Wine growers on sloping, grassed land are short of drivers for spraying, and the work exposes those they have to the spray. They need a driverless electric vineyard sprayer: a vehicle that follows a mapped satellite route between two rows and sprays both. Growers and trial farms will take five a year.

The rows stand 2.5 m apart. The grass must survive repeated turning at the row ends. People may step in the way, so ISO 18497 applies. Outside the season the vehicle should be free for other work, so the spraying equipment must come off as one unit with hand tools and a hoist.

| Need | Target or limit |
|---|---|
| Width, length, height | at most 1.6, 2.8 and 2.2 m |
| Mass without liquid | at most 700 kg |
| Spray liquid carried | 300 litres |
| Spray circuit | 20 bar |
| Working speed | at least 1.0 m/s |
| Dose at working speed | at least 400 litres per hectare |
| Band sprayed on both sides | 0.45 to 1.25 m above the ground |
| Height adjustment of the spray | at least 80 mm, with hand tools |
| Slope with a full tank | 15°, up, down and across |
| Rough ground | all wheels stay down with one front wheel 120 mm above the other |
| Turning radius, outermost corner | at most 3.5 m |
| Running time, nearly level ground | at least 4 h |
| Touching a person at working speed | stops before a rigid part reaches them |
| Liquid left in the tank on the level | at most 1 litre |
| Protection | IP54 |
| Build cost | at most €60,000, tooling spread over ten machines |

The designer's answer:

**What a full tank on a slope asks for**

I expect about 590 kg empty, so 890 kg laden. On 15° of grass, with a rolling resistance of 0.08, the pull is 890 × 9.81 × (0.259 + 0.077) ≈ 2,930 N. On tyres of 280 mm radius that is 820 N m in all. Two driven wheels would need 410 N m each, continuously. With four, the rear pair carries about 72% of the weight uphill and needs about 295 N m a wheel. I drive all four, and rate each at 340 N m with a peak of 600.

**Spraying without a fan**

A fan carries droplets into the leaves, but even a small 3 kW fan needs 12 kWh for 4 h. At 48 kg per 5.1 kWh that is 113 kg of battery, which uses up the mass limit before the fan itself is counted. I put the nozzles close to the leaves instead: two upright stainless lances, each with five nozzles 320 mm apart.

Ten nozzles at 0.8 l/min give 8 l/min. At 1.1 m/s in 2.5 m rows they cover 165 m² a minute, or 485 l/ha. A venturi agitator takes another 3 l/min. Three 22 mm plungers with a 16 mm stroke at 725 rpm give 13 l/min. At 20 bar the lance wall sees 2 × 13 / (2 × 1.5) ≈ 9 MPa.

**Where 300 litres can sit**

Behind the rear axle the tank would be easy to reach. But moving it from 540 mm ahead of that axle to 500 mm behind takes 260 kg off the front wheels. They carry about 400 kg on the level, and lose another 140 kg up a 15° slope, so the steering would have nothing left. The tank therefore sits between the axles, above the batteries.

It is rotationally moulded HDPE with a 6 mm wall, without seams to crack. A sump in its floor collects the last of the liquid. Two stainless straps lie in moulded grooves and are drawn tight by a nut.

**Turning without tearing the grass**

Skid steering saves the steering gear, but the tyres must scrub sideways. That takes roughly 0.5 × 8,730 × 1.2 / 4 ≈ 1,310 N m about the vehicle's middle, or 190 N m more per wheel. Added to the climb it exceeds the rating, and it strips the sward. I steer the front wheels, the inner one to 40°.

The drive leaves the tyre 120 mm outside its kingpin. Dragging both locked tyres round at 2,000 N each would take 0.5 × 2,000 × 0.12 × 2 = 240 N m, more than the servo's rated 200. So the controller drives the front wheels along their arcs whenever it steers. The drag link lies 13° off square to its arms, so at the servo's 400 N m peak and 33° of lock it carries 400 / (0.13 × cos 46°) ≈ 4.4 kN; its M12 rod ends take 19.

**A front beam that rocks**

Springs would let a tall load sway. A rigid frame would lift a wheel in the first rut. A beam that rocks ±8° on one 30 mm pin lets one front wheel stand 960 × sin 8° ≈ 134 mm above the other. Rubber buffers end the travel, with steel stops at 9.5° behind them.

The beam is 70 × 40 × 4 mm S355 tube. At the pivot hole its section modulus is about 12,100 mm³, so the 2,600 N on a front wheel that faces down 15° gives 103 MPa at 480 mm, or 310 MPa with a factor of three for bumps. The 42CrMo4 kingpins then see 7,800 × 120 / 2,650 ≈ 350 MPa. The two steels yield at 355 and about 750 MPa; fatigue at the beam's welds has still to be worked out.

**A wheel drive whose reducer carries no weight**

A frameless 8.2 N m motor turns a 50:1 planetary reducer, which gives 410 N m before losses. The reducer is rated for 400. Its hollow output drives the hub shaft through a spline, while two opposed taper roller bearings carry the wheel. At 600 N m the shaft's 28 mm relief sees 139 MPa in shear. A spring-applied 8 N m brake on the motor holds 400 N m at the wheel. All four drives are alike, which makes twenty a year of each turned part.

**What five a year allow**

The cost aim rules out moulds and castings of our own wherever sheet, tube or bar will do. Only two shapes get a mould: the tank, and the vacuum-formed ASA cowl, which serves both front and rear.

The chassis is welded mostly from S235 tube and laser-cut plate. Each 60 × 40 × 3 mm rail sees about 56 MPa with the load spread between the axles. Welding distorts, so the drive plates are bored loose and the jig holds them by that bore. The pivot plates are reamed while their bracket is still small. Shims take up the difference between chassis and battery tray. Most panels are folded or flat aluminium, and the boxes for our two circuit boards are sintered nylon.

Cost also decides the pump drive. A 48 V pump motor would save an inverter, but a stock 0.75 kW induction motor, a V-belt and a stock sprayer pump are cheap and easy to replace. The pump needs 433 W of hydraulic power at 20 bar.

**A rig on four bolts**

The spraying equipment stands in a frame of slotted 40 mm aluminium profile, sawn and bolted, so pump, valves and booms can be moved along its slots. Four M8 bolts hold it to the deck, through sleeves that keep them from crushing the slots. With those, the plugs and the drain hose undone, it lifts off.

The booms stand 43 mm outside the rear tyres. Each hangs on two screws in keyhole slots, with 90 mm of height adjustment. The right lance is set 210 mm higher than the left.

**Power, cables and stopping**

Driving takes about 1.1 kW, the pump 0.65 and the electronics 0.15. Two 48 V modules hold 10.2 kWh; 90% of that lasts about 4.8 h. They lie low in the tray, with motor drivers on both sides. Front motor cables hang in loops for steering and rocking. The rear motors' signal cables run ahead of the motors to their glands, about 240 mm above the ground on the left and 320 on the right; slung underneath, they would hang to 84.

Buttons, radio stop, laser scanner and bumper all act on a safety controller, which cuts torque and sets the brakes. From 1.1 m/s the vehicle travels 1.1 × 0.08 + 1.1² / (2 × 0.5 × 9.81) ≈ 0.21 m. Foam gives 70% of its depth, so 0.35 m of it would do on the level, with 0.245 m. Down 15°, though, only 2.2 m/s² is left for braking, and even from 1.0 m/s the vehicle travels 0.08 + 1.0² / (2 × 2.2) ≈ 0.31 m. Rolling free for those 0.08 s would add 0.14 m/s and make it 0.38 m. The bumper's foam is therefore 0.55 m deep and gives 0.385 m, and the controller holds the speed down such a slope to 1.0 m/s.

The foam's nose is 295 mm above the ground, because a 15° slope has risen to 280 mm under it when the front tyres reach the slope's foot. The scanner sits above the foam and sees over it.

**Building and servicing**

The chassis comes first, then axle, drives, tray, electronics, panels, bumper and wheels. The rig frame follows with the pump set in it, then tank, valves and booms. Fuse, contactor and controller are reached through side doors, and the computer through a deck hatch. A boom lifts off to free its rear wheel. The batteries come out only downward with their tray, so the vehicle must be raised. It must then stand on fixed supports, and a lift table must carry the tray, with 96 kg of batteries in it, before its bolts are undone.

**Check against the brief**

- Size: met; 1.37 m wide over the nozzles, 2.71 m long, 1.93 m high with the right boom fully up.
- Mass: met by estimate, 590 kg; to be weighed.
- Liquid: missed as drawn, about 280 litres, since air stays trapped in the tank's shoulders around the neck. A vent from their top would make it about 300 litres to the neck; to be tested by filling.
- Circuit at 20 bar: the lances are strong enough, with 9 MPa in the wall and under 30 at the nozzle holes against a yield of about 200; the whole circuit is to be tested.
- Speed and dose: met by calculation on the level and uphill, 1.1 m/s and 485 l/ha. Down 15° the controller holds it to 1.0 m/s for the contact stop below, which is still the speed asked.
- Sprayed band: met in nozzle height at every setting; the lowest nozzle is never above 383 mm, the highest never below 1,408. How deep the spray goes without air is to be tested.
- Adjustment: met, 90 mm.
- Slope: 295 of 340 N m uphill. Downhill, the four brakes hold 1,600 N m at the wheels, and the slope asks 630. Across, the first wheel lifts at about 28°. All to be tested.
- Rough ground: met, 134 mm.
- Turning: met, about 3.2 m at the bumper's corner, round a centre 1.2 / tan 40° + 0.36 ≈ 1.8 m off the vehicle's middle.
- Running time: about 4.8 h; to be tested.
- Contact stop: met by calculation on the level for a standing person, going straight, for bumper and tyres, at a grip of 0.5. Stopping takes 0.21 m on the level from 1.1 m/s, and 0.31 to 0.38 m down 15° from 1.0 m/s; the foam gives 0.385 m, and the feelers lead the front tyres by 0.45. Down 15° it isn't shown: that takes a grip of 0.45 to 0.5, which wet grass may not give. Quicker brakes and deeper foam must be worked out, the growers asked whether wet slopes can be left out, and wet grass is to be tested. Missed for a person lying down: the scanner looks over them, and the foam slants up to its nose, so that 200 mm above the ground it is only 0.13 m deep and gives 0.09 m. A guard that reaches lower and still clears the foot of a slope has to be worked out. The foam also hides the lower part of the front sonars' view; what they still see is to be tested. Sprung feelers cover the tyres, which are wider than the foam, only while the wheels stand straight. Missed at steered tyres and nozzles, which reach up to about 80 mm beyond the feelers; only the scanner guards that strip. Before release each side needs further feelers, ahead of the steered tyre and of the rear tyre and nozzles, that lead them by at least the stopping distance in bends too. Within the 1.6 m width that works at full lock only at a crawl, so the controller slows as it steers, to 0.3 m/s at full lock, where it stops in 0.3 × 0.08 + 0.3² / (2 × 2.2) ≈ 0.04 m even down 15°. The feelers' reach has to be worked out and tested, and leaves may trip them.
- Liquid left: about 0.3 litres in the sump on the level, but the floor around it is flat, and 1.5 mm left on its 0.45 m² would bring the total to 1 litre. It needs a fall to the sump, to be tested. Down a 15° slope about 10 litres stay out of reach.
- Equipment off as one unit: met in layout, with four bolts, the plugs and the drain hose; the hoist still needs lifting eyes.
- IP54 and wear of the grass: to be tested. Several bought parts, such as the pump's motor and switch, the motorised valves, the isolator, the charge inlet and the rig's sockets, have no protection class yet, and must be ordered to IP54.
- ISO 18497: not met while guards are missing. In reverse, at 0.3 m/s, only sonars without a safety rating watch the rear, which needs a safety edge.
- Cost: not costed; quotes must settle it against the €60,000. The shared cowl, four like drives, stock pump and lack of other moulds serve it.

One thing hangs low: the left lance ends 46 mm above the ground at its lowest setting. On rough ground it is set to the top of its 90 mm of travel, which puts its end at 136 mm. The further feelers, the lower guard, the rear edge, the tank's vent and sloping floor, and the lifting eyes aren't in the model yet.

design.py (build123d, millimetres) builds the pieces and their assembly, and ends with product, the parts list, where each made piece names the folder of its shop programs. Its other words: bodies: what moves as one, the first standing still; joins: how the copies of a body hold; joints: a tree, each at 0 in the pose drawn; stops: copies that meet at the end of a range; loops: pins that close a linkage; couples: gears, screws, belts and cables; rolls: how it runs on the floor; cables: drawn only; order: each copy with the way it comes from, and how far; show: about six seconds of the product at work; along: threaded on before the wire is fixed; carries: the load of its use; yearly: how many are made in a year; spec: the ratings, loads, sizes and flows of such a product; drives: what moves each axis; tools: tool points with their payload. Part 1 of 6:

FILE: design.py
"""Driverless electric vineyard sprayer: a four-wheel-drive carrier with a bolted-on spraying rig.

x points to the right, y forward and z up; the origin lies on the ground under the rear axle.
"""
import math
from collections import defaultdict
from functools import cache

from build123d import *


X, Y, Z = Vector(1, 0, 0), Vector(0, 1, 0), Vector(0, 0, 1)
SIDES = (-1, 1)
CUT = Mode.SUBTRACT

# ---- Threads and fasteners
PITCH = {3: 0.5, 4: 0.7, 5: 0.8, 6: 1, 8: 1.25, 10: 1.5, 12: 1.75, 16: 1.5, 20: 1.5, 22: 1.5, 35: 1.5}
SUNK_HEAD, COUNTERSINK, LEAD_IN = 13.44, 14, 0.5  # M6, ISO 10642
CLEAR = {3: 3.4, 4: 4.5, 5: 5.5, 6: 6.6, 8: 9, 10: 11, 12: 13.5}
SOCKET_HEAD = {3: 5.5, 4: 7, 5: 8.5, 6: 10, 8: 13, 10: 16, 12: 18}
BUTTON_HEAD = {4: (7.6, 2.2), 5: (9.5, 2.75), 6: (10.5, 3.3), 8: (14, 4.4), 10: (17.5, 5.5)}
HEXAGON = {4: (7, 3.2), 5: (8, 4.7), 6: (10, 5.2), 8: (13, 6.8), 10: (16, 8.4), 12: (18, 10.8)}  # across flats, nut height
LOOSE = {5: 6.5, 6: 7.5, 8: 10}  # holes that meet those of a folded or welded piece
TAPPING_PILOT, CLINCH_HOLE, GLAND_HOLE, PANEL_HOLE = 2.3, 6.4, 16.3, 22.5  # for 2.9 screws, M5 clinch nuts, M16 glands, 22 mm controls (IEC 60947-5-1)
RIVET_NUT, RIVET_HEAD = {6: (9, 14, 6.5, 13), 8: (11, 16.5, 8, 16)}, 1.5  # hole, depth, threaded length and head; what is screwed on stands on the head
G_QUARTER, G_QUARTER_PITCH = 13.16, 1.337  # G1/4, ISO 228
G_THREE_EIGHTHS, G_THREE_QUARTERS = 16.66, 26.44  # G3/8 and G3/4, with the pitches of G1/4 and G1/2
G_HALF, G_HALF_PITCH = 20.96, 1.814  # G1/2, ISO 228
# By a hose's outside: its bore, which its tail fills, the way through that tail, and its ferrule. Between tail and ferrule the hose's end is drawn as part of the fitting
HOSE_FITTING = {14: (8, 6, 17), 17: (10, 8, 20), 20: (13, 10, 24)}

# ---- Wheels
WHEELBASE = 1200
TRACK, FRONT_TRACK = 1010, 960
TYRE_R, TYRE_W = 280, 180
LUGS, LUG_H = 14, 20  # lugs a side
RIM_SEAT_R, RIM_LIP_R, RIM_SHEET = 152.5, 170, 3  # 12 inch rim
RIM_OFFSET, RIM_DISC = 26, 5
STUD_CIRCLE, WHEEL_PILOT = 100, 60  # four M12 studs

# ---- Wheel drive, measured outward from the inner face of its plate
PLATE_X, PLATE_T = 413, 12
FRONT_PLATE_X = PLATE_X - (TRACK - FRONT_TRACK) / 2
DRIVE_D, DRIVE_PILOT, DRIVE_CIRCLE = 140, 80, 108
REDUCER_L, REDUCER_RATIO = 100, 50
TAPER_BORE, TAPER_D, TAPER_T = 35, 72, 18.25  # 30207
INNER_SHOULDER, OUTER_SHOULDER, HOUSING_END = 36, 72.75, 100
HUB_FLANGE_D, HUB_FLANGE_T, HUB_STUB_L, SEAL_D, HUB_NUT_L = 136, 12, 40, 50, 11
HUB_FACE = TRACK / 2 + RIM_OFFSET - PLATE_X
HUB_FITS = (TAPER_BORE + 0.02, SEAL_D)  # ground
SPLINE_MODULE, SPLINE_TEETH, SPLINE_ANGLE, SPLINE_SHIFT, SPLINE_PLAY = 1.25, 24, 20, 0.6, 0.04  # 32 x 24 x 1.25, JIS D 2001
SPLINE_SHAFT, SPLINE_HUB = (28.4, 31.75), (29.5, 32.2)  # smallest and largest diameter
SPLINE_END, RELIEF_END, RELIEF_D, RELIEF_R = -7, 5, 28, 0.8  # the hob runs out in a relief
# the motor, measured inward from the reducer
STATOR_D, STATOR_BORE, STATOR_L, STATOR_AT, WINDING_L = 115, 87, 50, 24.5, 6.5
ROTOR_BORE, ROTOR_STUB = 72, 14
BALL_BORE, BALL_D, BALL_W = 20, 42, 12  # 6004
FRONT_BEARING_AT, REAR_BEARING_AT, ROTOR_FITS = 4, 102, (BALL_BORE + 0.01,)
MOTOR_L, SHIELD_T, SHIELD_RIM, TIE_CIRCLE = 105, 16, 13, 127
MOTOR_CABLE_D, MOTOR_GLAND, MOTOR_GLAND_AT, GLAND_SEAT_D, GLAND_SEAT_X = 12, 20, 89, 30, 68.5
DOWEL_D, DOWEL_L, DOWEL_AT = 4, 12, (-TIE_CIRCLE / 2, 0)
BRAKE_D, BRAKE_L, BRAKE_CIRCLE, RELEASE_CIRCLE = 103, 42.8, 90, 82
BRAKE_AT = MOTOR_L + SHIELD_T
ENCODER_PLATE_T, ENCODER_SCREWS = 3, 56
ENCODER_AT = BRAKE_AT + BRAKE_L + ENCODER_PLATE_T
COVER_D, COVER_BORE, COVER_L, COVER_END_T, COVER_FLANGE, COVER_FLANGE_D = 112, 107, 91, 6, 5, 143
COVER_AT, COVER_GLAND = MOTOR_L + SHIELD_RIM, (0, -38)
ROTOR_KEY, ROTOR_KEY_AT = (5, 5, 16), (-20, BRAKE_AT + 11)  # DIN 6885

# ---- Chassis
RAIL_X, RAIL_Z, RAIL_W, RAIL_H, TUBE_WALL = 225, 550, 40, 60, 3
RAIL_Y = (-150, 1480)
RAIL_TOP, RAIL_BOTTOM = RAIL_Z + RAIL_H / 2, RAIL_Z - RAIL_H / 2
AXLE_Z, AXLE_W, AXLE_WALL = 386, 50, 5  # 11 above the reducer's flange, which leaves room for the weld
EYE_D, TOW_EYE, LASHING_EYE = 30, (-60, 230), (1645, 212)  # at (y, z)
SIDE_PLATE_T = 8
DECK_Z, DECK_T, DECK_HALF, DECK_Y, DECK_FLANGE = 775, 3, 430, (12, 1462), 32
BEARER_Y, BEARER_HALF = (40, 700, 980, 1430), 360
RIG_BOLT_Y = (BEARER_Y[0], BEARER_Y[2])  # none lies under the tank
LID_HALF, LID_Y, LID_LAP, SEAL_T = 198, (1028, 1258), 22, 2  # the opening of the deck's hatch
LINER_Z, LINER_SCREW_Z, LINER_LEAD_Z = (583, 729), 656, 700
RIG_BOLT_X, RIG_SLEEVE_D, RIG_SLEEVE_WALL, RIG_HOLE = 390, 12, 1.5, 12.2
WALL_T, WALL_FOOT = 2, RAIL_TOP + 9
WALL_SCREW_Z, SIDE_SCREW_Y, END_SCREW_X = 752, (80, 520, 950, 1390), (-380, 0, 380)
SOCKET_X, SOCKET_Z = 70, 700
TAIL_SCREW_Y = (-100, -20)
TRAY_HALF, TRAY_Y, TRAY_Z, TRAY_TOP, TRAY_T = 550, (340, 820), 250, 660, 3
SILL_RISER_X = DECK_HALF - 6
DOOR_Y, DOOR_Z, DOOR_LAP, DOOR_SCREW_Z = (385, 775), (285, 640), 20, (310, 615)  # the opening of a side bay
TRAY_BOLT_X, SILL_SCREW_X, BOARD_SCREW_X = (-450, -320, 320, 450), (300, 400), 185
TRAY_SHIM_T, TRAY_DRAINS = 2, (1040, 440)  # shims of 0.5 to 4 take up what the two weldments differ by
TRAY_CABLE_X, TRAY_CABLE_Z, BUSHING_D = 340, 440, 8
BUMPER_Y, BUMPER_Z, BUMPER_HALF, BUMPER_SCREW_X, BUMPER_LEAD_X = 1710, 200, 500, (-400, 0, 400), 120
EDGE_HALF, EDGE_NOSE_HALF, EDGE_DEEP, EDGE_H, EDGE_NOSE_H, EDGE_R = 540, 510, 550, 175, 50, 100  # it gives 385, and the nose clears a 15 degree ramp
FEELER_D, FEELER_TIP = 5, (610, 200)  # from each end of the bumper to beyond the rear tyres' width
SCANNER_Y, SCANNER_Z, SCANNER_SCREWS, SCANNER_BRACKET_T, SCANNER_FOOT_X = 1772, 355, 60, 4, 28

# ---- Front beam and steering
BEAM_Z, BEAM_W, BEAM_H, BEAM_WALL, ROCK = 428, 40, 70, 4, 8
KINGPIN_X, PIN_D = 360, 30
PIN_FITS, PIN_THREAD = (PIN_D + 0.03, PIN_D - 0.05), 20  # pressed, and running
BOSS_D, BOSS_L, BUSH_D, BUSH_L, BUSH_FLANGE = 50, 75, 34, 26, 2
PIVOT_GAP, END_FLOAT, CAP_D, CAP_T = 80, 0.5, 44, 6
ARM_T, COLLAR_T = 20, 10
ARM_TOP = BEAM_Z - BOSS_L / 2 - BUSH_FLANGE - COLLAR_T
TRACK_ARM, ACKERMANN, PITMAN = 150, 12, 130
STEER_RANGE = (-40, 33)  # the inner wheel turns 40 degrees, the outer 33
STOP_FROM_KINGPIN, STOP_D = 68, 22  # the inner wheel's arm meets its stop at 42 degrees
SERVO_X, SERVO_Y, SERVO_CIRCLE, SERVO_PILOT = -120, WHEELBASE + 110, 100, 80
SERVO_SHOULDER, SERVO_SHAFT_L = 5, 50  # size 115 planetary reducer
PITMAN_HUB_D, PITMAN_HUB_L = 50, SERVO_SHAFT_L + END_FLOAT
SERVO_Z = ARM_TOP - ARM_T + PITMAN_HUB_L + SERVO_SHOULDER
LINK_D, LINK_SPACER, SPACER_D, LINK_FROM_BALL = 20, 6, (12.2, 17), 34
TRACK_BALL = (-TRACK_ARM * math.sin(math.radians(ACKERMANN)), -TRACK_ARM * math.cos(math.radians(ACKERMANN)))
BUFFER_D, BUFFER_H, BUFFER_THREAD, RIG_WASHER_T = 40, 20, 8, 2
ROCK_STOP_X, ROCK_STOP_BAR, ROCK_SOLID = 175, (25, 60), 9.5  # the beam meets a buffer first, and lands on steel at this angle

# ---- Cowls: side outlines as (y, z, radius)
COWL_HALF, COWL_WALL, COWL_DRAFT = 505, 4.3, 3  # the wall is what a 5 mm sheet draws to
COWL_RIM = ((-370, 245), (-135, 620))
COWL_PILLAR = [(-370, 150), (-370, 420, 35), (-262, 500, 150), (-160, 612, 20), (-60, 640)]
COWL_STEP = [(-410, 261), (-350, 315, 8), (-325, 380, 14), (-85, 695)]
STEP_HALF, STEP_DRAFT = 445, 12
MAT_X, MAT_UP, MAT_T = (38, 436), (8, 134), 2  # across, and up the slope from its foot
MAT_SCREWS = [(55, 120), (230, 120), (420, 120), (420, 22)]
SCOOP_W, SCOOP_UP, SCOOP_DEEP = 52, (30, 134), 12
WINDOW_HALF, WINDOW_UP, WINDOW_R, WINDOW_RIM, PANE_T = 358, (164, 236), 20, 16, 2
SONAR_X, SONAR_SCREWS, COWL_SCREW_X, COWL_HOLE = 235, 116, 393, 7  # the holes allow for the forming's shrinkage
SONAR_UP, COWL_SCREW_UP, SONAR_TILT = 46, 28, 21  # up the lower slope; the tilt takes back its lean
COWL_BAR_W, COWL_BAR_T, COWL_BAR_HALF = 44, 6, 432
TRIM_T, TRIM_SCREWS = 15, [(-348, 330), (-340, 415), (-240, 490)]
FRONT_COWL_Y = WHEELBASE + 130  # the front takes the same cowl, clear of a tyre that is steered and lifted at once

# ---- Rig frame: centre lines
BAR, SLOT_W, SLOT_LIP, SLOT_DEEP, BAR_BORE = 40, 8.2, 4.5, 12.2, 6.8  # 40 series, slot 8
GUSSET_L, GUSSET_W, GUSSET_T, GUSSET_HOLE = 38, 30, 6, 22
FRAME_X = 530
SHELF_Y, SHELF_Z = -380, 620
POST_Y, POST_TOP = -100, 1157
CAGE_Y = BEARER_Y[:3]
BASE_Z, MID_Z, TOP_Z = DECK_Z + BAR / 2, 950, 1130
STRUT_X, LOW_BAR_HALF, LOW_BAR_Z = 287, 362, 390
STRAP_X, CRADLE_X = 266, 88
KNEE_SCREWS, KNEE_T = [(-95, 0), (0, 0), (0, 60), (0, 120)], 6  # as (y, z) from where a shelf rail crosses its post
CLIP_X, CLIP_T = (371, 401), 1.2

# ---- Tank
TANK_Y, TANK_Z, TANK_WALL, TANK_PAD_T = 540, 825, 6, 10
TANK_LEVELS = [(0, 440, 278), (273, 465, 300), (658, 430, 283)]  # height, half width, half length
TANK_R = 30
WELL_R, WELL_Z, NOTCH_HALF, NECK_R, NECK_Z, MOUTH_D = 218, 555, 103, 180, 615, 300
WELL_DRAFT = 9
SIDE_NOTCH = (392, 110, 573)  # from x, half length, floor
LID_D = 430
RETURN_X, RETURN_Y = (-25, 10, 45), -245
AGITATOR_Z, AGITATOR_JET, AGITATOR_SWIRL = 34, 1.2, 25  # the jet over the floor, its bore, and degrees off straight ahead
SUMP, SUMP_DRAFT = (60, 80, 42), 5  # half width, half length and depth
OUTLET_X, OUTLET_Z, OUTLET_D = 20, -21, 22
COCK_Y, COCK_INLET, COCK_OUTLET, COCK_TAIL, LEVEL_PORT = 190, 60, (-25, 62), 55, (38, 24)  # its ports lie so far from its ball
STRAP_W, STRAP_T, GROOVE_W, GROOVE_DEEP = 42, 1.5, 46, 5
STRAP_KNEE = 90  # it keeps the upper wall's slope so far below the waist, so that its rod passes the tank
STRAP_FOOT, STRAP_PAD = 14, (50, 8)  # screw from the upright; the pad's length and thickness
ANCHOR, ANCHOR_WALL = (40, 25, 80), 4  # across, along and high
DRAW_ROD_L, DRAW_ROD_WELD, STRAP_DRAW = 110, 40, 35  # the strap can be drawn 30 and let out 20

# ---- Booms
BOOM, BOOM_WALL, BOOM_L = 30, 2, 1585
BOOM_FOOT = {-1: 220, 1: 297}
STAND_OFF_Z = {-1: (TOP_Z, 955), 1: (TOP_Z, 797)}
STAND_OFF_D, STAND_OFF_L, STAND_OFF_SCREW, BOOM_PLATE_T, POST_THREAD, POST_FOOT_THREAD = 28, 88, 45, 3, 20, 32
BOOM_TRAVEL, BOOM_DOWN = 90, {-1: 0, 1: 45}  # the range of its height, and how much of that is downward: the left lance is at its lowest
BOOM_LIFT = {side: BOOM_TRAVEL - BOOM_DOWN[side] + 15 for side in SIDES}  # lifted this far it comes off
BOOM_SCREW_L, BOOM_SCREW_FLANGE, BOOM_KEYHOLE = 100, 17.8, 19  # M8, ISO 7380-2
BOOM_X = FRAME_X + BAR / 2 + STAND_OFF_L + BOOM / 2
LANCE_D, LANCE_WALL, LANCE_X, LANCE_Y = 16, 1.5, 643, -62
NOZZLES, NOZZLE_PITCH, LANCE_BELOW, LANCE_ABOVE = 5, 320, 60, 40
FIRST_NOZZLE, LANCE_DROP = {-1: 128, 1: 338}, 56
LANCE_CLAMP_Z = {-1: (390, 1230), 1: (420, 1250)}
LANCE_BOLT_X = BOOM_X + 6
MAST, MAST_Z, MAST_BOLT_Z, CAMERA_ARM_Z = 25, (1012, 1700), (1040, TOP_Z), 1575

# ---- Pump set
HANDLE_D, HANDLE_WALL, HANDLE_Z, HANDLE_RISE, HANDLE_KNEES, HANDLE_HALF, HANDLE_BEND = 19, 2, 646.5, 66, (312, 448), 550, 50
HOLDER_X, HOLDER_W, HOLDER_T, HOLDER_Z, HOLDER_SCREWS, U_BOLT_SPAN = 386, 56, 4, (603, 712), 30, 25
HANDLE_Y = (SHELF_Y - BAR / 2 - HOLDER_T - HANDLE_D / 2, POST_Y + BAR / 2 + HOLDER_T + HANDLE_D / 2)
BASE_BAR_W, BASE_BAR_T = 32, 6
BASE_TOP = HANDLE_Z + HANDLE_D / 2 + BASE_BAR_T
PUMP_MOTOR_X, PUMP_MOTOR_Y, PUMP_MOTOR_H, PUMP_MOTOR_FEET = -196, -148, 80, (125, (-50, -150))  # IEC 80 B3
PUMP_MOTOR_Z, MOTOR_FOOT_T = BASE_TOP + PUMP_MOTOR_H, 10
PUMP_X, PUMP_Y, PUMP_Z, PUMP_FOOT = 98, -240, 768, 58
PUMP_BAR_X, PUMP_FEET, PEDESTAL_T, PEDESTAL_SCREW_Y = (83, 248), ((-10, 80), 36), 3, 68
BELT_IN, BELT_OUT = 20, 25  # the pump slides this far to take the belt, and to tighten it
SHUTTER_END, SHUTTER_OVER, SHUTTER_NOTCH, SHUTTER_GAP = 65, 22, 28, 2  # an upstand of the pedestal covers the crank's slot in the guard
PLUNGER_PITCH, CRANK_THROW, CON_ROD, PLUNGER_D = 26, 8, 56, 22  # 13 litres a minute at 725 rpm
PULLEY_D, PULLEY_W, BELT_Y, PULLEY_BORE = (80, 160), 21, -118, 19  # pitch diameters, section A
VEE_W, VEE_OVER, VEE_DEEP, VEE_ANGLE = 11, 3.3, 12, dict(zip(PULLEY_D, (34, 38)))  # datum width, height above it, depth and angle of the grooves, ISO 4183
PULLEY_HUB_D, PULLEY_HUB_L = 34, BELT_Y - PUMP_MOTOR_Y - PULLEY_W / 2  # the motor's pulley reaches back to the shaft's shoulder
GUARD_Y, GUARD_T, GUARD_DEEP, GUARD_SCREW_Y = -145, 1.5, 45, -122
GUARD_OUTLINE = [(-282, 680), (232, 680), (232, 852), (150, 884), (-226, 840), (-282, 808)]  # x, z
GUARD_POSTS = [(-70, 745), (214, 836)]
SWITCH_Y, SWITCH_SCREW_Y, SWITCH_X, SWITCH_BRACKET_T = -338, -366, -21, 2
JUNCTION_Z, SWITCH_Z = 740, 809

# ---- Valve bank
BANK_Y, BANK_Z, BANK_X = -190, 1110, (-76, 300)
SECTION_PITCH, FILTER_L, FILTER_X = 53, 117, 54
TIE_RODS = [(y, z) for y in (-27, 27) for z in (-21, 21)]
GALLERY_Y, PLUG_Y, VALVE_HALF = 10, -12, 28
REGULATOR_L = BANK_X[1] - BANK_X[0] - 3 * SECTION_PITCH - FILTER_L
BANK_END_L, BANK_BRACKET_T, BANK_SCREW_X, COUPLING_L = 12, 3, 20, 28
SENSOR_X, SENSOR_DIP, SENSOR_BOSS, SENSOR_L = 25, 20, 32, 45  # flow and pressure sensor, behind the filter and under the top rail
VALVE_POST_X = (BANK_X[0] - BANK_END_L - BANK_SCREW_X, BANK_X[1] + BANK_END_L + BANK_SCREW_X)

# ---- Electrics
BATTERY, BATTERY_PAD_T, BATTERY_STRAP_T = (270, 460, 215), 3, 3
DRIVER, DRIVER_SPOTS = (110, 130, 52), [(440, 425), (440, 580), (440, 735), (-440, 425), (-440, 735)]
CONVERTER_SPOT, EAR_T = (-440, 580), 3
SHELF_PLATE_Y, SHELF_PLATE_T = (90, 830), 4
FRONT_SHELF_Y, FRONT_SHELF_SCREW_Y = (1010, 1258), (1035, 1160)
HATCH_X, HATCH_Y = (40, 170), (400, 510)  # ways from the plate down to the tray
# units on the equipment plate, and on the shelf under the hatch: place, then size across, along and high
PLATE_UNITS = {"Inverter": ((0, 200), (330, 170, 90)), "Inertial unit": ((0, 770), (46, 40, 24))}
SHELF_UNITS = {"Terminal box": ((90, 1085), (180, 100, 70)), "Safety controller": ((-110, 1085), (130, 90, 45)),
               "Computer": ((100, 1200), (150, 100, 50)), "Router": ((-100, 1200), (100, 75, 28))}
EQUIPMENT = PLATE_UNITS | SHELF_UNITS
# units on the wall of the left bay: place as (y, z), then size
SWITCHGEAR = {"Contactor": ((490, 585), (120, 70, 100)), "Main fuse": ((715, 560), (80, 30, 32))}
SILL_UNITS = {"Isolator": (-515, 600), "Charge inlet": (-515, 375)}
BOARD_T, BOARD_HOLE, BOARD_Z = 1.6, 3.2, 15
BOX_WALL, BOX_CORNER, BOX_LID_T, GASKET_T, GASKET_GAP = 4, 10, 4, 3, 2  # the foam is squeezed by a third
# screw terminals along a board's edge: first pole and number of poles
CONTROL_TERMINALS, RELAY_TERMINALS, SENSOR_TERMINALS_Y = [(-47, 2), (-37, 4), (-20, 6), (26, 4), (43, 2)], [(-12, 4), (23, 8)], -36
TERMINAL_FROM_EDGE, TERMINAL_PITCH, TERMINAL_Z = 7, 3.5, BOARD_Z + BOARD_T + 4.4
CONTROL_AT, CONTROL_BOX, CONTROL_FLOOR, CONTROL_GLANDS = (650, 565), (138, 200, 42), 4.5, (-42, 0, 42)  # on the wall of the right bay, at (y, z)
CONTROL_BOARD, CONTROL_HOLES, DAMPER_HOLES, DAMPER_H = (120, 150), (110, 140), (42, 224), 15
RELAY_Y, RELAY_BOX, RELAY_FLOOR, RELAY_GLANDS, RELAY_EARS = 880, (88, 140, 60), 6, (-15, 15), (-84, 106)
RELAY_BOARD, RELAY_HOLES = (70, 110), (62, 102)
STOP_X, STOP_Y = 370, (130, 1385)  # a stop button at each corner of the deck
AERIAL_AT, BEACON_AT, PLUG_ROW_Y = (0, 1355), (-150, 1380), 1320
CAMERA_SOCKET_X, WHIP_X, PUSH_BUTTON_X = -185, (-100, 190), (80, 130)
AERIAL_MAST_D, AERIAL_MAST_L, AERIAL_FOOT_T, AERIAL_SCREWS, AERIAL_PAD_T = 32, 600, 6, 70, 10

# ---- Rod end M12
ROD_END_D = 12  # bore in the ball (H7)
ROD_END_TH = 12  # thread
ROD_END_PITCH = 1.75  # thread pitch
ROD_END_B = 16  # ball width
ROD_END_C = 12  # eye width
ROD_END_HEAD = 32  # eye diameter
ROD_END_BALL = 22.23  # ball diameter
ROD_END_H = 54  # ball's centre to the end of the stud
ROD_END_TL = 33  # thread length

# ---- Pressure gauge 63
PRESSURE_GAUGE_D = 62  # outside diameter of the case
PRESSURE_GAUGE_DEPTH = 27.5  # depth of the case
PRESSURE_GAUGE_TD = 13.16  # thread diameter
PRESSURE_GAUGE_PITCH = 1.337  # thread pitch
PRESSURE_GAUGE_TL = 13  # length of the stud with its tip
PRESSURE_GAUGE_TIP = 2  # length of the tip that centres the washer
PRESSURE_GAUGE_TIPD = 5  # diameter of the tip
PRESSURE_GAUGE_SW = 14  # across the spanner flats
PRESSURE_GAUGE_C = 40.5  # height of the dial's middle above the thread's shoulder
PRESSURE_GAUGE_A = 9.5  # from the thread's axis to the back of the case
PRESSURE_GAUGE_REST = 135  # pointer at zero, anticlockwise from the top


# ======================================================================== drawing aids

def rounded_edges(points, closed=True):
    """Lines and tangent arcs through corners (u, v) or (u, v, radius)."""
    spots, corners = [Vector(p[0], p[1]) for p in points], []
    for k, p in enumerate(points):
        if len(p) < 3 or not p[2]:
            corners.append((spots[k], None, spots[k]))
            continue
        back, on = (spots[k - 1] - spots[k]).normalized(), (spots[(k + 1) % len(spots)] - spots[k]).normalized()
        half = math.acos(back.dot(on)) / 2
        run = p[2] / math.tan(half)
        corners.append((spots[k] + back * run, spots[k] + (back + on).normalized() * (p[2] / math.sin(half) - p[2]), spots[k] + on * run))
    edges = []
    for k, (start, middle, end) in enumerate(corners):
        if middle is not None:
            edges.append(Edge.make_three_point_arc(start, middle, end))
        following = corners[(k + 1) % len(corners)][0]
        if (closed or k < len(corners) - 1) and (following - end).length > 1e-6:
            edges.append(Edge.make_line(end, following))
    return edges


def outline(points, plane=Plane.XY):
    """A face with those corners, facing as its plane does."""
    area = sum(a[0] * b[1] - b[0] * a[1] for a, b in zip(points, [*points[1:], points[0]]))
    return plane.location * Face(Wire(rounded_edges(points if area > 0 else points[::-1])))


def oblong(u0, u1, v0, v1, r=0):
    return [(u0, v0, r), (u1, v0, r), (u1, v1, r), (u0, v1, r)]


def beside(points, by):
    """The line that runs at a distance to the left of an open one; bends keep their centres."""
    spots = [Vector(p[0], p[1]) for p in points]
    ways = [(b - a).normalized() for a, b in zip(spots, spots[1:])]
    out = []
    for spot, p, a, b in zip(spots, points, [ways[0], *ways], [*ways, ways[-1]]):
        moved = spot + Z.cross(a + b) * (by / (1 + a.dot(b)))
        out.append((moved.X, moved.Y, p[2] - math.copysign(1, a.cross(b).Z) * by) if len(p) > 2 else (moved.X, moved.Y))
    return out


def strip(points, thickness, plane):
    """The section of a bent sheet that lies to the left of a line."""
    return outline([*points, *beside(points, thickness)[::-1]], plane)


def belt_line(circles, plane=Plane.XY):
    """The face inside a line drawn taut round circles (u, v, radius), given anticlockwise."""
    runs = []
    for (u0, v0, r0), (u1, v1, r1) in zip(circles, [*circles[1:], circles[0]]):
        angle = math.atan2(v1 - v0, u1 - u0) - math.acos((r0 - r1) / math.hypot(u1 - u0, v1 - v0))
        out = Vector(math.cos(angle), math.sin(angle))
        runs.append((Vector(u0, v0) + out * r0, Vector(u1, v1) + out * r1))
    edges = []
    for (a, b), (c, _) in zip(runs, [*runs[1:], runs[0]]):
        edges.append(Edge.make_line(a, b))
        if (c - b).length > 1e-6:
            edges.append(Edge.make_tangent_arc(b, b - a, c))
    return plane.location * Face(Wire(edges))


def across(x):
    """The plane of (y, z) at x, facing +x."""
    return Plane.YZ.offset(x)


def facing(y):
    """The plane of (x, z) at y, facing -y."""
    return Plane.XZ.offset(-y)


def level(z):
    return Plane.XY.offset(z)


def block(x0, x1, y0, y1, z0, z1, r=0, mode=Mode.ADD):
    """A block with upright edges of radius r."""
    extrude(outline(oblong(x0, x1, y0, y1, r), level(z0)), z1 - z0, mode=mode)


def rod(d, start, end, mode=Mode.ADD):
    way = Vector(end) - Vector(start)
    add(Solid.make_cylinder(d / 2, way.length, Plane(start, z_dir=way)), mode=mode)


def drill(d, spots, way, depth):
    add([Solid.make_cylinder(d / 2, depth, Plane(spot, z_dir=way)) for spot in spots], mode=CUT)


def blind_thread(d, spots, way, depth):
    """Tapped holes; the core runs three pitches further."""
    drill(d, spots, way, depth)
    drill(core_size(d), spots, way, depth + 3 * PITCH[d])


def core_size(d):
    return round(d - PITCH[d] + 0.01, 1)


def turn(profile, at=Location(), mode=Mode.ADD):
    """A round body through (diameter, z) or (diameter, z, radius) about the z axis of at."""
    half = outline([(p[0] / 2, *p[1:]) for p in profile], Plane.XZ)
    add(at * Solid.revolve(half, 360, Axis.Z), mode=mode)


def hexagon(flats, start, end, mode=Mode.ADD):
    way = Vector(end) - Vector(start)
    corners = [(flats / math.sqrt(3) * math.cos(k * math.pi / 3), flats / math.sqrt(3) * math.sin(k * math.pi / 3)) for k in range(6)]
    extrude(outline(corners, Plane(start, z_dir=way)), way.length, mode=mode)


def ring_of(diameter, count, first=0, z=0):
    return [Vector(diameter / 2, 0, z).rotate(Axis.Z, first + 360 * k / count) for k in range(count)]


def corners_of(width, length, z=0):
    return [Vector(i * width / 2, j * length / 2, z) for i in SIDES for j in SIDES]


def flange(start, end, height, thickness, radius, plane=Plane.XY):
    """A flange bent up at right angles from the edge of a sheet that lies on the plane, left of start to end."""
    a, b = plane.from_local_coords((*start, 0)), plane.from_local_coords((*end, 0))
    section = Plane(b, x_dir=(b - a).cross(plane.z_dir), z_dir=a - b)
    out = radius + thickness
    extrude(strip([(0, 0), (out, 0, out), (out, height)], thickness, section), (b - a).length)


def box_tube(plane, length, width, height, wall):
    extrude(outline(oblong(-width / 2, width / 2, -height / 2, height / 2, 1.5 * wall), plane), length)
    extrude(outline(oblong(wall - width / 2, width / 2 - wall, wall - height / 2, height / 2 - wall, wall / 2), plane), length, mode=CUT)


def keyseat(key, shaft, z):
    """The closed seat of a parallel key, on the +y side of a shaft along z."""
    width, height, length = key
    extrude(outline(oblong(-width / 2, width / 2, z - length / 2, z + length / 2, width / 2), facing(shaft)), shaft / 2 + key_depth(key), mode=CUT)


def key_depth(key):
    return {5: 3, 6: 3.5, 8: 4}[key[0]]


def keyway_top(key, shaft):
    return shaft / 2 + key[1] - key_depth(key) + 0.3


def keyway(key, shaft, z0, z1):
    block(-key[0] / 2, key[0] / 2, 0, keyway_top(key, shaft), z0, z1, mode=CUT)


def spline_outline(diameters, play=0):
    """The corners of an involute spline's teeth, three to a flank; the first tooth lies on x."""
    angle, pitch_d = math.radians(SPLINE_ANGLE), SPLINE_MODULE * SPLINE_TEETH
    thick = SPLINE_MODULE * (math.pi / 2 + 2 * SPLINE_SHIFT * math.tan(angle)) + play
    involute = lambda a: math.tan(a) - a
    half = lambda d: math.degrees(thick / pitch_d + involute(angle) - involute(math.acos(pitch_d * math.cos(angle) / d)))
    low, high = diameters
    flank = (low, (low + high) / 2, high)
    return [Vector(d / 2, 0).rotate(Axis.Z, 360 * k / SPLINE_TEETH + side * half(d)) for k in range(SPLINE_TEETH) for side in SIDES for d in flank[::-side]]


def spline(diameters, z0, z1, play=0, mode=Mode.ADD):
    corners = spline_outline(diameters, play)
    with BuildSketch(level(z0), mode=Mode.PRIVATE) as section:
        with BuildLine():
            for k in range(0, len(corners), 3):
                ThreePointArc(*corners[k:k + 3])
                Line(corners[k + 2], corners[(k + 3) % len(corners)])
        make_face()
    extrude(section.sketch, z1 - z0, mode=mode)


def cut_spline(z0, z1):
    """Cuts the teeth in a shaft that is turned to their tips."""
    with BuildPart(mode=Mode.PRIVATE) as gaps:
        rod(SPLINE_HUB[1], (0, 0, z0), (0, 0, z1))
        spline((SPLINE_SHAFT[0], SPLINE_SHAFT[1] + 0.2), z0, z1, mode=CUT)
    add(gaps.part, mode=CUT)


def lead_in(d, z, way):
    """Chamfers the mouth of a bore on the z axis; it opens up (1) or down (-1)."""
    turn([(0, z), (d + 2 * LEAD_IN, z), (d - 2, z - way * (1 + LEAD_IN)), (0, z - way * (1 + LEAD_IN))], mode=CUT)


def frame(origin, z, x=None):
    """A place whose own z and x point those ways."""
    return Plane(origin, x_dir=x, z_dir=z).location


# ======================================================================== cowls

# The cowl's own z is the way it leaves its tool, and its rim lies on z = 0.
RIM_WAY = (Vector(0, *COWL_RIM[1]) - Vector(0, *COWL_RIM[0])).normalized()
COWL_AT = frame((0, *COWL_RIM[0]), X.cross(RIM_WAY), X)


def slope_plane(k):
    """The outer face of the cowl's lower (1) or upper (2) slope; v runs up from its foot."""
    foot, top = (Vector(0, *p[:2]) for p in COWL_STEP[k:k + 2])
    return Plane(foot, x_dir=X, z_dir=X.cross(top - foot))


def in_cowl(plane):
    return Plane(COWL_AT.inverse() * plane.location)


def cowl_side(side):
    """The outer face of a side wall, in the cowl's own coordinates."""
    return Plane((side * COWL_HALF, 0, 0), x_dir=Y * side, z_dir=Vector(side, 0, math.tan(math.radians(COWL_DRAFT))))


def trim_screw_spots(side):
    spots = [(COWL_AT.inverse() * Pos(0, y, z)).position for y, z in TRIM_SCREWS]
    return [Vector(side * (COWL_HALF - p.Z * math.tan(math.radians(COWL_DRAFT))), p.Y, p.Z) for p in spots]


def creases(solid, above=-1000):
    """The edges at which a solid's faces meet at an angle."""
    normals = defaultdict(list)
    for face in solid.faces():
        for edge in face.edges():
            normals[edge].append(face.normal_at(edge @ 0.5))
    return [edge for edge, pair in normals.items() if len(pair) == 2 and pair[0].dot(pair[1]) < 0.999 and edge.center().Z > above]


@cache
def cowl_form(inset, below=0):
    """The solid under the cowl's outer face, or under a face that lies further in by inset."""
    side_view, slope = in_cowl(across(-600)), in_cowl(slope_plane(2))
    lean = math.tan(math.radians(STEP_DRAFT))
    with BuildPart() as step:
        extrude(outline([*beside(COWL_STEP, -inset), (-500, 700), (-500, 261)], side_view), 1200)
        half = STEP_HALF + inset * math.hypot(1, lean)
        extrude(outline([(-half + 60 * lean, -30), (half - 60 * lean, -30), (half + 200 * lean, 230), (-half - 200 * lean, 230)], facing(700)), 900, mode=Mode.INTERSECT)
        fillet([e for e in creases(step.part) if 0 < e.center().Z < 45 and abs(e.center().X) > 400], 5 + inset)
    with BuildPart() as scoop:
        half, (low, high) = SCOOP_W / 2 + inset, SCOOP_UP
        extrude(outline(oblong(-half, half, low - inset, high + inset, half - 6), slope.offset(-SCOOP_DEEP - inset)), 40)
        fillet(scoop.faces().sort_by(Axis(slope.origin, slope.z_dir))[0].edges(), 4 + inset)
    with BuildPart() as form:
        extrude(outline([*beside(COWL_PILLAR, -inset), (0, 150)], side_view), 1200)
        for side in SIDES:
            split(bisect_by=cowl_side(side).offset(-inset), keep=Keep.BOTTOM)
        split(bisect_by=level(-40), keep=Keep.TOP)
        fillet([e for e in form.edges() if abs(e.center().X) > STEP_HALF and e.center().Z > -39], 12 - inset)
        add([step.part, scoop.part], mode=CUT)
        fillet(creases(form.part, -39), 9 - inset)
        split(bisect_by=level(-below), keep=Keep.TOP)
    return form.part


def window_outline(margin=0):
    return oblong(-WINDOW_HALF - margin, WINDOW_HALF + margin, WINDOW_UP[0] - margin, WINDOW_UP[1] + margin, WINDOW_R + margin)


def lower_slope_screws():
    sonar = [(side * SONAR_X + k * SONAR_SCREWS / 2, SONAR_UP) for side in SIDES for k in SIDES]
    return sonar, [(side * COWL_SCREW_X, COWL_SCREW_UP) for side in SIDES]


def make_cowl():
    lower, upper = in_cowl(slope_plane(1)), in_cowl(slope_plane(2))
    with BuildPart() as cowl:
        add(cowl_form(0))
        add(cowl_form(COWL_WALL, 5), mode=CUT)
        extrude(outline(window_outline(), upper.offset(1)), -COWL_WALL - 2, mode=CUT)
        for d, screws in ((COWL_HOLE, MAT_SCREWS[:3]), (CLEAR[5], MAT_SCREWS[3:])):
            drill(d, [upper.from_local_coords((side * x, up, 0)) for side in SIDES for x, up in screws], -upper.z_dir, COWL_WALL)
        drill(COWL_HOLE, [lower.from_local_coords((*p, 0)) for group in lower_slope_screws() for p in group], -lower.z_dir, COWL_WALL)
        drill(8, [lower.from_local_coords((side * SONAR_X, COWL_SCREW_UP + 6, 0)) for side in SIDES], -lower.z_dir, COWL_WALL)  # sonar leads
        for side in SIDES:
            drill(CLEAR[4], trim_screw_spots(side), -cowl_side(side).z_dir, COWL_WALL)
    return cowl.part


def make_step_mat():
    with BuildPart() as mat:
        extrude(outline(oblong(*MAT_X, *MAT_UP, 8)), MAT_T)
        drill(CLEAR[5], MAT_SCREWS, Z, MAT_T)
    return mat.part


def make_window_rim():
    with BuildPart() as rim:
        extrude(outline(window_outline(WINDOW_RIM)), 3)
        extrude(outline(window_outline()), 3, mode=CUT)
    return rim.part


def make_window_pane():
    with BuildPart() as pane:
        extrude(outline(window_outline(10)), PANE_T)
    return pane.part


def make_arch_trim():
    """Lies on the cowl's side: u runs along the rim, v away from it."""
    def flat(y, z, r=0):
        p = (COWL_AT.inverse() * Pos(0, y, z)).position
        return p.Y, p.Z, r
    edge = [(-370, 232, 4), *COWL_PILLAR[1:3], (-175, 595.5, 10), (-140, 595.5, 4), (-140, 542, 4), (-296, 457, 290), (-296, 232, 4)]
    with BuildPart() as trim:
        extrude(outline([flat(*p) for p in edge]), TRIM_T)
        drill(CLEAR[4], [cowl_side(1).to_local_coords(p) for p in trim_screw_spots(1)], Z, TRIM_T)
    return trim.part


# ======================================================================== tank

def tank_section(axis, inset):
    low, waist, top = ((p[axis], p[0]) for p in TANK_LEVELS)
    half = beside([(0, 0), low, (*waist, 400), top, (0, top[1])], inset)[1:-1]
    return [*half, *[(-p[0], *p[1:]) for p in half[::-1]]]


def neck_profile(inset):
    side = beside([(NECK_R + 19, WELL_Z), (NECK_R + 3, WELL_Z, 8), (NECK_R, NECK_Z, 12), (0, NECK_Z)], inset)
    return [(2 * p[0], *p[1:]) for p in [(0, WELL_Z - 20), (NECK_R + 19, WELL_Z - 20), *side]]


def groove_line():
    """The floor of a strap's groove, as (y, z), from the rear wall's foot over the top; it runs out in the top corners."""
    low, waist, top = ((GROOVE_DEEP - p[2], p[0]) for p in TANK_LEVELS)
    half = [(low[0] - 20 * (waist[0] - low[0]) / waist[1], -20), (*waist, 400), (top[0], top[1] + 0.2, TANK_R)]
    return [*half, *[(-p[0], *p[1:]) for p in half[::-1]]]


def strap_grooves(inset):
    path = across(0).location * Wire(rounded_edges(groove_line(), closed=False))
    floor, lip = GROOVE_W / 2, GROOVE_DEEP - 0.5
    half = beside([(0, 0), (floor, 0, 8), (floor + 2.5 * lip, lip, 20), (floor + 2.5 * lip + 14, lip + 2)], -inset)[1:]
    with BuildPart() as groove:
        sweep(outline([*half, *[(-p[0], *p[1:]) for p in half[::-1]]], Plane(path @ 0, x_dir=-X, z_dir=path % 0)), path)
    return [Pos(side * STRAP_X, 0, 0) * groove.part for side in SIDES]


@cache
def tank_form(inset):
    """The tank's outside, or its inside at inset; the origin is the middle of its bottom."""
    top = TANK_LEVELS[-1][0]
    with BuildPart() as well:
        floor, out = WELL_Z - inset, inset * (1 - math.sin(math.radians(WELL_DRAFT))) / math.cos(math.radians(WELL_DRAFT))
        with BuildSketch(level(floor)) as plan:
            Circle(WELL_R + out)
            Rectangle(2 * (NOTCH_HALF + out), 400, align=(Align.CENTER, Align.MAX))
            fillet([v for v in plan.vertices() if -WELL_R < v.Y < -NOTCH_HALF], 40 - out)
        extrude(amount=130, taper=-WELL_DRAFT)
        fillet(well.faces().sort_by(Axis.Z)[0].edges(), 10 + inset)
        turn(neck_profile(inset), mode=CUT)
    with BuildPart() as notch:
        x, half, floor = SIDE_NOTCH[0] - inset, SIDE_NOTCH[1] + inset, SIDE_NOTCH[2] - inset
        extrude(outline(oblong(x, x + 120, -half, half, 24 + inset), level(floor)), 120, taper=-3)
        fillet(notch.faces().sort_by(Axis.Z)[0].edges(), 10 + inset)
    with BuildPart() as sump:  # it drops between the inner cradle rails
        (x, y, deep), lean = SUMP, math.tan(math.radians(SUMP_DRAFT))
        out = (10 + inset) * lean - inset * math.hypot(1, lean)
        extrude(outline(oblong(-x - out, x + out, -y - out, y + out, 24 + out), level(10 + inset)), -deep - 10, taper=SUMP_DRAFT)
        fillet(sump.faces().sort_by(Axis.Z)[0].edges(), 10 - inset)
    with BuildPart() as form:
        extrude(outline(tank_section(1, inset), facing(500)), 1000)
        extrude(outline(tank_section(2, inset), across(-500)), 1000, mode=Mode.INTERSECT)
        fillet([e for e in form.edges() if not (abs(e.center().Z - TANK_LEVELS[1][0]) < 60 and e.length > 300 and abs((e % 0.5).Z) < 0.01)], TANK_R - inset)
        add([well.part, notch.part, mirror(notch.part, Plane.YZ, mode=Mode.PRIVATE)], mode=CUT)
        fillet(creases(form.part, WELL_Z - 20), 14 - inset)
        add(sump.part)
        fillet([e for e in creases(form.part) if abs(e.center().Z - inset) < 0.01], 8 + inset)
        add(strap_grooves(inset), mode=CUT)
    return form.part


def tank_outlet():
    """The port in the sump's rear wall, facing back."""
    return Plane((OUTLET_X, -SUMP[1] - OUTLET_Z * math.tan(math.radians(SUMP_DRAFT)), OUTLET_Z), x_dir=X, z_dir=-Y)


def make_tank():
    with BuildPart() as tank:
        add(tank_form(0))
        add(tank_form(TANK_WALL), mode=CUT)
        drill(MOUTH_D, [(0, 0, NECK_Z)], -Z, TANK_WALL + 1)
        drill(14, [(x, RETURN_Y, WELL_Z) for x in RETURN_X], -Z, TANK_WALL + 1)
        drill(OUTLET_D, [tank_outlet().origin - Y * 10], Y, TANK_WALL + 14)
    return tank.part


ANCHOR_TOP = ANCHOR[2] - TANK_PAD_T


def strap_line():
    """The strap's inner face, as (y, z) from the middle of the tank's bottom: from its rear foot, along the groove, to its front end."""
    waist, corner = groove_line()[1:3]
    hangs = (waist[0] - corner[0]) / (corner[1] - waist[1]) * STRAP_KNEE + waist[0]
    half = [(hangs, waist[1] - STRAP_KNEE, 400), corner]
    over = [*half, *[(-p[0], *p[1:]) for p in half[::-1]]]
    return [(hangs - STRAP_T - 2 - STRAP_PAD[0], -TANK_PAD_T), (hangs, -TANK_PAD_T, 2 * STRAP_T), *over, (-hangs, ANCHOR_TOP + STRAP_DRAW)]


STRAP_Y = strap_line()[-1][0] + STRAP_T / 2  # the middle of a strap, where it hangs straight down


def make_tank_strap():
    end = ANCHOR_TOP + STRAP_DRAW
    with BuildPart() as strap:
        extrude(strip(strap_line(), STRAP_T, across(-STRAP_W / 2)), STRAP_W)
        drill(CLEAR[8], [(0, -STRAP_Y - STRAP_FOOT, -TANK_PAD_T)], Z, STRAP_T)
        block(-4, 4, STRAP_Y - STRAP_T, STRAP_Y + STRAP_T, end, end + DRAW_ROD_WELD, mode=CUT)  # the draw rod is welded in, in line with the pull
    return strap.part


def make_strap_pad():
    """Clamps a strap's rear foot flat on the rail, from the bend to a long heel; the origin is its screw"""
    toe = STRAP_FOOT - 1.5 * STRAP_T
    with BuildPart() as pad:
        block(-STRAP_W / 2, STRAP_W / 2, toe - STRAP_PAD[0], toe, 0, STRAP_PAD[1], 2)
        drill(CLEAR[8], [(0, 0, 0)], Z, STRAP_PAD[1])
    return pad.part


def make_strap_anchor():
    """A slice of box tube on the cradle rail; the nut inside it draws the strap's rod straight down"""
    width, length, high = ANCHOR
    with BuildPart() as anchor:
        box_tube(facing(length / 2).shift_origin((0, length / 2, high / 2)), length, width, high, ANCHOR_WALL)
        drill(CLEAR[8], [(0, 0, 0)], Z, high)
    return anchor.part


def make_rubber_strip():
    """Lies under the tank, and at the ends of the batteries."""
    with BuildPart() as pad:
        block(-BAR / 2, BAR / 2, -270, 270, 0, TANK_PAD_T, 3)
    return pad.part


# ======================================================================== standard fasteners

def shank(d, length):
    return [(0, -length), (0.85 * d, -length), (d, 0.075 * d - length), (d, 0)]


def make_socket_screw(d, length):
    with BuildPart() as screw:
        turn([*shank(d, length), (SOCKET_HEAD[d], 0), (SOCKET_HEAD[d], 0.9 * d), (SOCKET_HEAD[d] - 0.2 * d, d), (0, d)])
        hexagon(0.75 * d, (0, 0, d), (0, 0, 0.45 * d), CUT)
    return screw.part


def make_button_screw(d, length):
    head, high = BUTTON_HEAD[d]
    with BuildPart() as screw:
        turn([*shank(d, length), (head, 0), (head, 0.15 * high), (0.85 * head, 0.5 * high), (0.45 * head, high), (0, high)])
        hexagon(0.55 * d, (0, 0, high), (0, 0, 0.4 * high), CUT)
    return screw.part


def make_hex_bolt(d, length):
    with BuildPart() as bolt:
        turn([*shank(d, length), (0, 0)])
        hexagon(HEXAGON[d][0], (0, 0, 0), (0, 0, 0.65 * d))
    return bolt.part


def make_sunk_screw(d, length):
    with BuildPart() as screw:
        turn([*shank(d, length)[:-1], (d, (d - SUNK_HEAD) / 2), (SUNK_HEAD, 0), (0, 0)])
        hexagon(4, (0, 0, 0), (0, 0, -2.6), CUT)
    return screw.part


def make_dowel_pin(d, length):
    with BuildPart() as pin:
        turn([(0, 0), (0.8 * d, 0), (d, 0.1 * d), (d, length - 0.1 * d), (0.8 * d, length), (0, length)])
    return pin.part


def make_tapping_screw(d, length):
    with BuildPart() as screw:
        turn([(0, -length), (0.3 * d, -length), (d, 0.8 * d - length), (d, 0), (1.9 * d, 0), (1.9 * d, 0.45 * d), (1.3 * d, 0.72 * d), (0, 0.72 * d)])
    return screw.part


def make_lock_nut(d):
    flats, high = HEXAGON[d]
    with BuildPart() as nut:
        hexagon(flats, (0, 0, 0), (0, 0, high))
        rod(0.9 * flats, (0, 0, high), (0, 0, max(high + 0.3 * d, 5)))
        drill(d, [(0, 0, 0)], Z, 2 * d)
    return nut.part


def make_thin_nut(d):
    return plain_nut(d, HEXAGON[d][0], d / 2)


def make_threaded_rod(d, length):
    with BuildPart() as stud:
        turn([*shank(d, length), (0, 0)])
    return stud.part


def make_clinch_stud(d, length):
    """Its head lies flush in the sheet's back, at z = 0."""
    with BuildPart() as stud:
        turn([(0, 0), (d, 0), (d, length - 0.12 * d), (0.76 * d, length), (0, length)])
    return stud.part


def make_clinch_nut(d):
    with BuildPart() as nut:
        turn([(d, -0.9), (CLINCH_HOLE, -0.9), (CLINCH_HOLE, 0), (8.7, 0), (8.7, 2), (d, 2)])
    return nut.part


def rivet_nut(d):
    """Its neck folds behind the wall when it is set, but is drawn straight"""
    hole, depth, threaded, head = RIVET_NUT[d]
    neck = d + 1.1
    with BuildPart() as nut:
        turn([(d, -depth), (hole - 0.1, -depth), (hole - 0.1, 0), (head, 0), (head, RIVET_HEAD), (neck, RIVET_HEAD), (neck, threaded - depth), (d, threaded - depth)])
    return nut.part


def make_plain_washer(d):
    return sleeve(d + 0.4, 2 * d, 0, 0.2 * d)

def plain_nut(d, flats, high):
    with BuildPart() as nut:
        hexagon(flats, (0, 0, 0), (0, 0, high))
        drill(d, [(0, 0, 0)], Z, high)
    return nut.part


def sleeve(bore, d, z0, z1):
    with BuildPart() as ring:
        turn([(bore, z0), (d, z0), (d, z1), (bore, z1)])
    return ring.part


def parallel_key(key):
    """Of key steel that is drawn 0.02 over, to sit tight; its underside lies on y = 0."""
    width, (_, height, length) = key[0] + 0.02, key
    with BuildPart() as bar:
        extrude(outline(oblong(-width / 2, width / 2, -length / 2, length / 2, width / 2), facing(height)), height)
    return bar.part


def make_panel_nut():
    return plain_nut(22, 27, 4)


def make_gland_nut():
    return plain_nut(16, 19, 3)


def make_cable_gland():
    with BuildPart() as gland:
        turn([(10, -8), (16, -8), (16, 0), (15, 0), (15, 7), (21, 7), (21, 19), (15, 25), (10, 25)])
        hexagon(19, (0, 0, 0), (0, 0, 3.5))
        drill(10, [(0, 0, 0)], Z, 4)
    return gland.part


def make_motor_gland():
    with BuildPart() as gland:
        turn([(0, -8), (MOTOR_GLAND, -8), (MOTOR_GLAND, 0), (21, 0), (21, 7.5), (27, 7.5), (27, 19), (16, 27), (0, 27)])
        hexagon(25, (0, 0, 0), (0, 0, 6.5))
        drill(MOTOR_CABLE_D, [(0, 0, -8)], Z, 35)
    return gland.part


def make_cable_bush():
    """Lines a small hole from the back; the sheet's back is z = 0."""
    with BuildPart() as bush:
        turn([(6.2, -3), (BUSHING_D + 0.3, -3), (BUSHING_D + 0.3, 0), (12, 0), (12, 2, 1), (6.2, 2)])
    return bush.part


def make_grommet():
    """For a hole of 50 in a sheet of 3, which lies on z = 0."""
    with BuildPart() as grommet:
        turn([(42, -3), (58, -3, 2), (58, 0), (50, 0), (50, 3), (58, 3), (58, 6, 2), (42, 6)])
    return grommet.part


# ======================================================================== chassis weldment

def make_chassis_rail():
    with BuildPart() as rail:
        box_tube(facing(RAIL_Y[1]), RAIL_Y[1] - RAIL_Y[0], RAIL_W, RAIL_H, TUBE_WALL)
        drill(CLEAR[8], [(0, WHEELBASE, -RAIL_H / 2)], Z, TUBE_WALL)
        drill(15, [(0, WHEELBASE, RAIL_H / 2)], -Z, TUBE_WALL)  # way for the buffer screw's head
        drill(RIVET_NUT[6][0], [(0, y, RAIL_H / 2) for y in (*TAIL_SCREW_Y, *FRONT_SHELF_SCREW_Y)], -Z, TUBE_WALL)
    return rail.part


def cross_tube(half, width, height, wall):
    with BuildPart() as tube:
        box_tube(across(-half), 2 * half, width, height, wall)
    return tube.part


def make_cross_member():
    return cross_tube(RAIL_X - RAIL_W / 2, RAIL_W, RAIL_H, TUBE_WALL)


def make_pivot_member():
    return cross_tube(RAIL_X - RAIL_W / 2, PIVOT_GAP, RAIL_H, BEAM_WALL)


def make_rear_axle():
    return cross_tube(PLATE_X, AXLE_W, AXLE_W, AXLE_WALL)


def make_tow_eye():
    """Hangs under the rear axle, low enough for a rope to clear the cowl; drawn in (y, z)."""
    half, low, (y, z) = AXLE_W / 2, AXLE_Z - AXLE_W / 2, TOW_EYE
    edge = [(-half, AXLE_Z + 15), (-half - 20, AXLE_Z + 15, 8), (y - 32, z + 10, 60), (y - 32, z - 30, 28), (y + 36, z - 30, 34), (half - 8, low - 30, 40), (half - 8, low), (-half, low)]
    with BuildPart() as eye:
        extrude(outline(edge), PLATE_T)
        drill(EYE_D, [TOW_EYE], Z, PLATE_T)
    return eye.part


def make_tray_beam():
    """Its +y side faces the tray's end."""
    with BuildPart() as beam:
        add(cross_tube(TRAY_HALF - 8, RAIL_W, RAIL_W, TUBE_WALL))
        drill(RIVET_NUT[8][0], [(x, RAIL_W / 2, 0) for x in TRAY_BOLT_X], -Y, TUBE_WALL)
        drill(RIVET_NUT[6][0], [(side * x, 0, RAIL_W / 2) for side in SIDES for x in (*SILL_SCREW_X, BOARD_SCREW_X)], -Z, TUBE_WALL)
    return beam.part


def make_deck_post():
    with BuildPart() as post:
        box_tube(Plane.XY, DECK_Z - DECK_T - RAIL_W - RAIL_TOP, RAIL_W, RAIL_W, TUBE_WALL)
        drill(RIVET_NUT[6][0], [(RAIL_W / 2, 0, LINER_SCREW_Z - RAIL_TOP)], -X, TUBE_WALL)  # also vents it for welding
    return post.part


def make_deck_bearer():
    return cross_tube(BEARER_HALF, RAIL_W, RAIL_W, TUBE_WALL)


def make_mounting_pad():
    half = RIG_BOLT_X - BEARER_HALF
    with BuildPart() as pad:
        block(-half, half, -RAIL_W / 2, RAIL_W / 2, -20, 0)
        drill(8, [(0, 0, 0)], -Z, 20)
    return pad.part


def make_aerial_pad():
    """Juts from the front bearer under the deck; the origin is on its top face, under the mast."""
    root = BEARER_Y[3] - RAIL_W / 2 - AERIAL_AT[1]
    with BuildPart() as pad:
        extrude(outline([(-50, -50, 10), (50, -50, 10), (50, root), (-50, root)]), -AERIAL_PAD_T)
        drill(6, corners_of(AERIAL_SCREWS, AERIAL_SCREWS), -Z, AERIAL_PAD_T)
        drill(16, [(0, 0, 0)], -Z, AERIAL_PAD_T)
    return pad.part


def cowl_bar_plane(k):
    """The face of a cowl bar that bears on the inside of the lower (1) or upper (2) slope, about its middle line."""
    slope = slope_plane(k)
    return Plane(slope.from_local_coords((0, {1: COWL_SCREW_UP + 6, 2: MAT_SCREWS[0][1]}[k], -COWL_WALL)), x_dir=X, z_dir=slope.z_dir)


def cowl_seats():
    """The edge of a side plate that carries the two cowl bars, as (y, z) from the top down."""
    spots = [cowl_bar_plane(k).from_local_coords((0, way * COWL_BAR_W / 2, -COWL_BAR_T)) for k in (2, 1) for way in (1, -1)]
    return [(p.Y, p.Z) for p in spots]


def make_rear_side_plate():
    """Drops from the rail to the rear axle, and reaches back to the cowl."""
    low, top, half = AXLE_Z - AXLE_W / 2 + 8, AXLE_Z + AXLE_W / 2, AXLE_W / 2
    edge = [(190, RAIL_TOP - 12, 5), (RAIL_Y[0] + 5, RAIL_TOP - 12, 5), *cowl_seats(), (-295, 318, 10), (-190, 440, 40), (-95, 440, 30), (-55, low, 5),
            (-half, low), (-half, top, AXLE_WALL), (half, top, AXLE_WALL), (half, low), (55, low, 5), (190, RAIL_BOTTOM, 10)]
    with BuildPart() as plate:
        extrude(outline(edge), SIDE_PLATE_T)
    return plate.part


def make_front_side_plate():
    """Reaches from the rail to the front cowl and the bumper, clear of the steered tyre, and has an eye for towing and lashing."""
    seats = [(FRONT_COWL_Y - y, z) for y, z in cowl_seats()]
    back, start = BUMPER_Y - RAIL_W / 2, RAIL_Y[1] - 120
    edge = [(start, RAIL_TOP - 12, 5), (RAIL_Y[1] - 5, RAIL_TOP - 12, 5), *seats, (back - 12, 245, 10), (back, BUMPER_Z + 25), (back, BUMPER_Z - 25),
            (back - 76, BUMPER_Z - 25, 25), (back - 100, 340, 60), (RAIL_Y[1] + 10, RAIL_BOTTOM - 5, 40), (start, RAIL_BOTTOM - 5, 5)]
    with BuildPart() as plate:
        extrude(outline(edge), SIDE_PLATE_T)
        drill(EYE_D, [LASHING_EYE], Z, SIDE_PLATE_T)
    return plate.part


def make_lower_cowl_bar():
    sonar, screws = lower_slope_screws()
    with BuildPart() as bar:
        block(-COWL_BAR_HALF, COWL_BAR_HALF, -COWL_BAR_W / 2, COWL_BAR_W / 2, -COWL_BAR_T, 0, 3)
        drill(5, [(x, up - COWL_SCREW_UP - 6, 0) for x, up in (*sonar, *screws)], -Z, COWL_BAR_T)
        drill(BUSHING_D, [(side * SONAR_X, 0, 0) for side in SIDES], -Z, COWL_BAR_T)
    return bar.part


def make_upper_cowl_bar():
    with BuildPart() as bar:
        block(MAT_X[0] + 4, COWL_BAR_HALF, -COWL_BAR_W / 2, COWL_BAR_W / 2, -COWL_BAR_T, 0, 3)
        drill(5, [(x, 0, 0) for x, _ in MAT_SCREWS[:3]], -Z, COWL_BAR_T)
    return bar.part


def make_bumper_bar():
    with BuildPart() as bar:
        add(cross_tube(BUMPER_HALF, RAIL_W, RAIL_H, TUBE_WALL))
        drill(LOOSE[6], [(x, RAIL_W / 2, 0) for x in BUMPER_SCREW_X], -Y, TUBE_WALL)
        drill(12, [(x, -RAIL_W / 2, 0) for x in BUMPER_SCREW_X], Y, TUBE_WALL)  # way for the screws' heads
        drill(BUSHING_D, [(BUMPER_LEAD_X, -RAIL_W / 2, 0)], Y, RAIL_W)
        drill(RIVET_NUT[6][0], [(side * SCANNER_FOOT_X, 0, RAIL_H / 2) for side in SIDES], -Z, TUBE_WALL)
    return bar.part
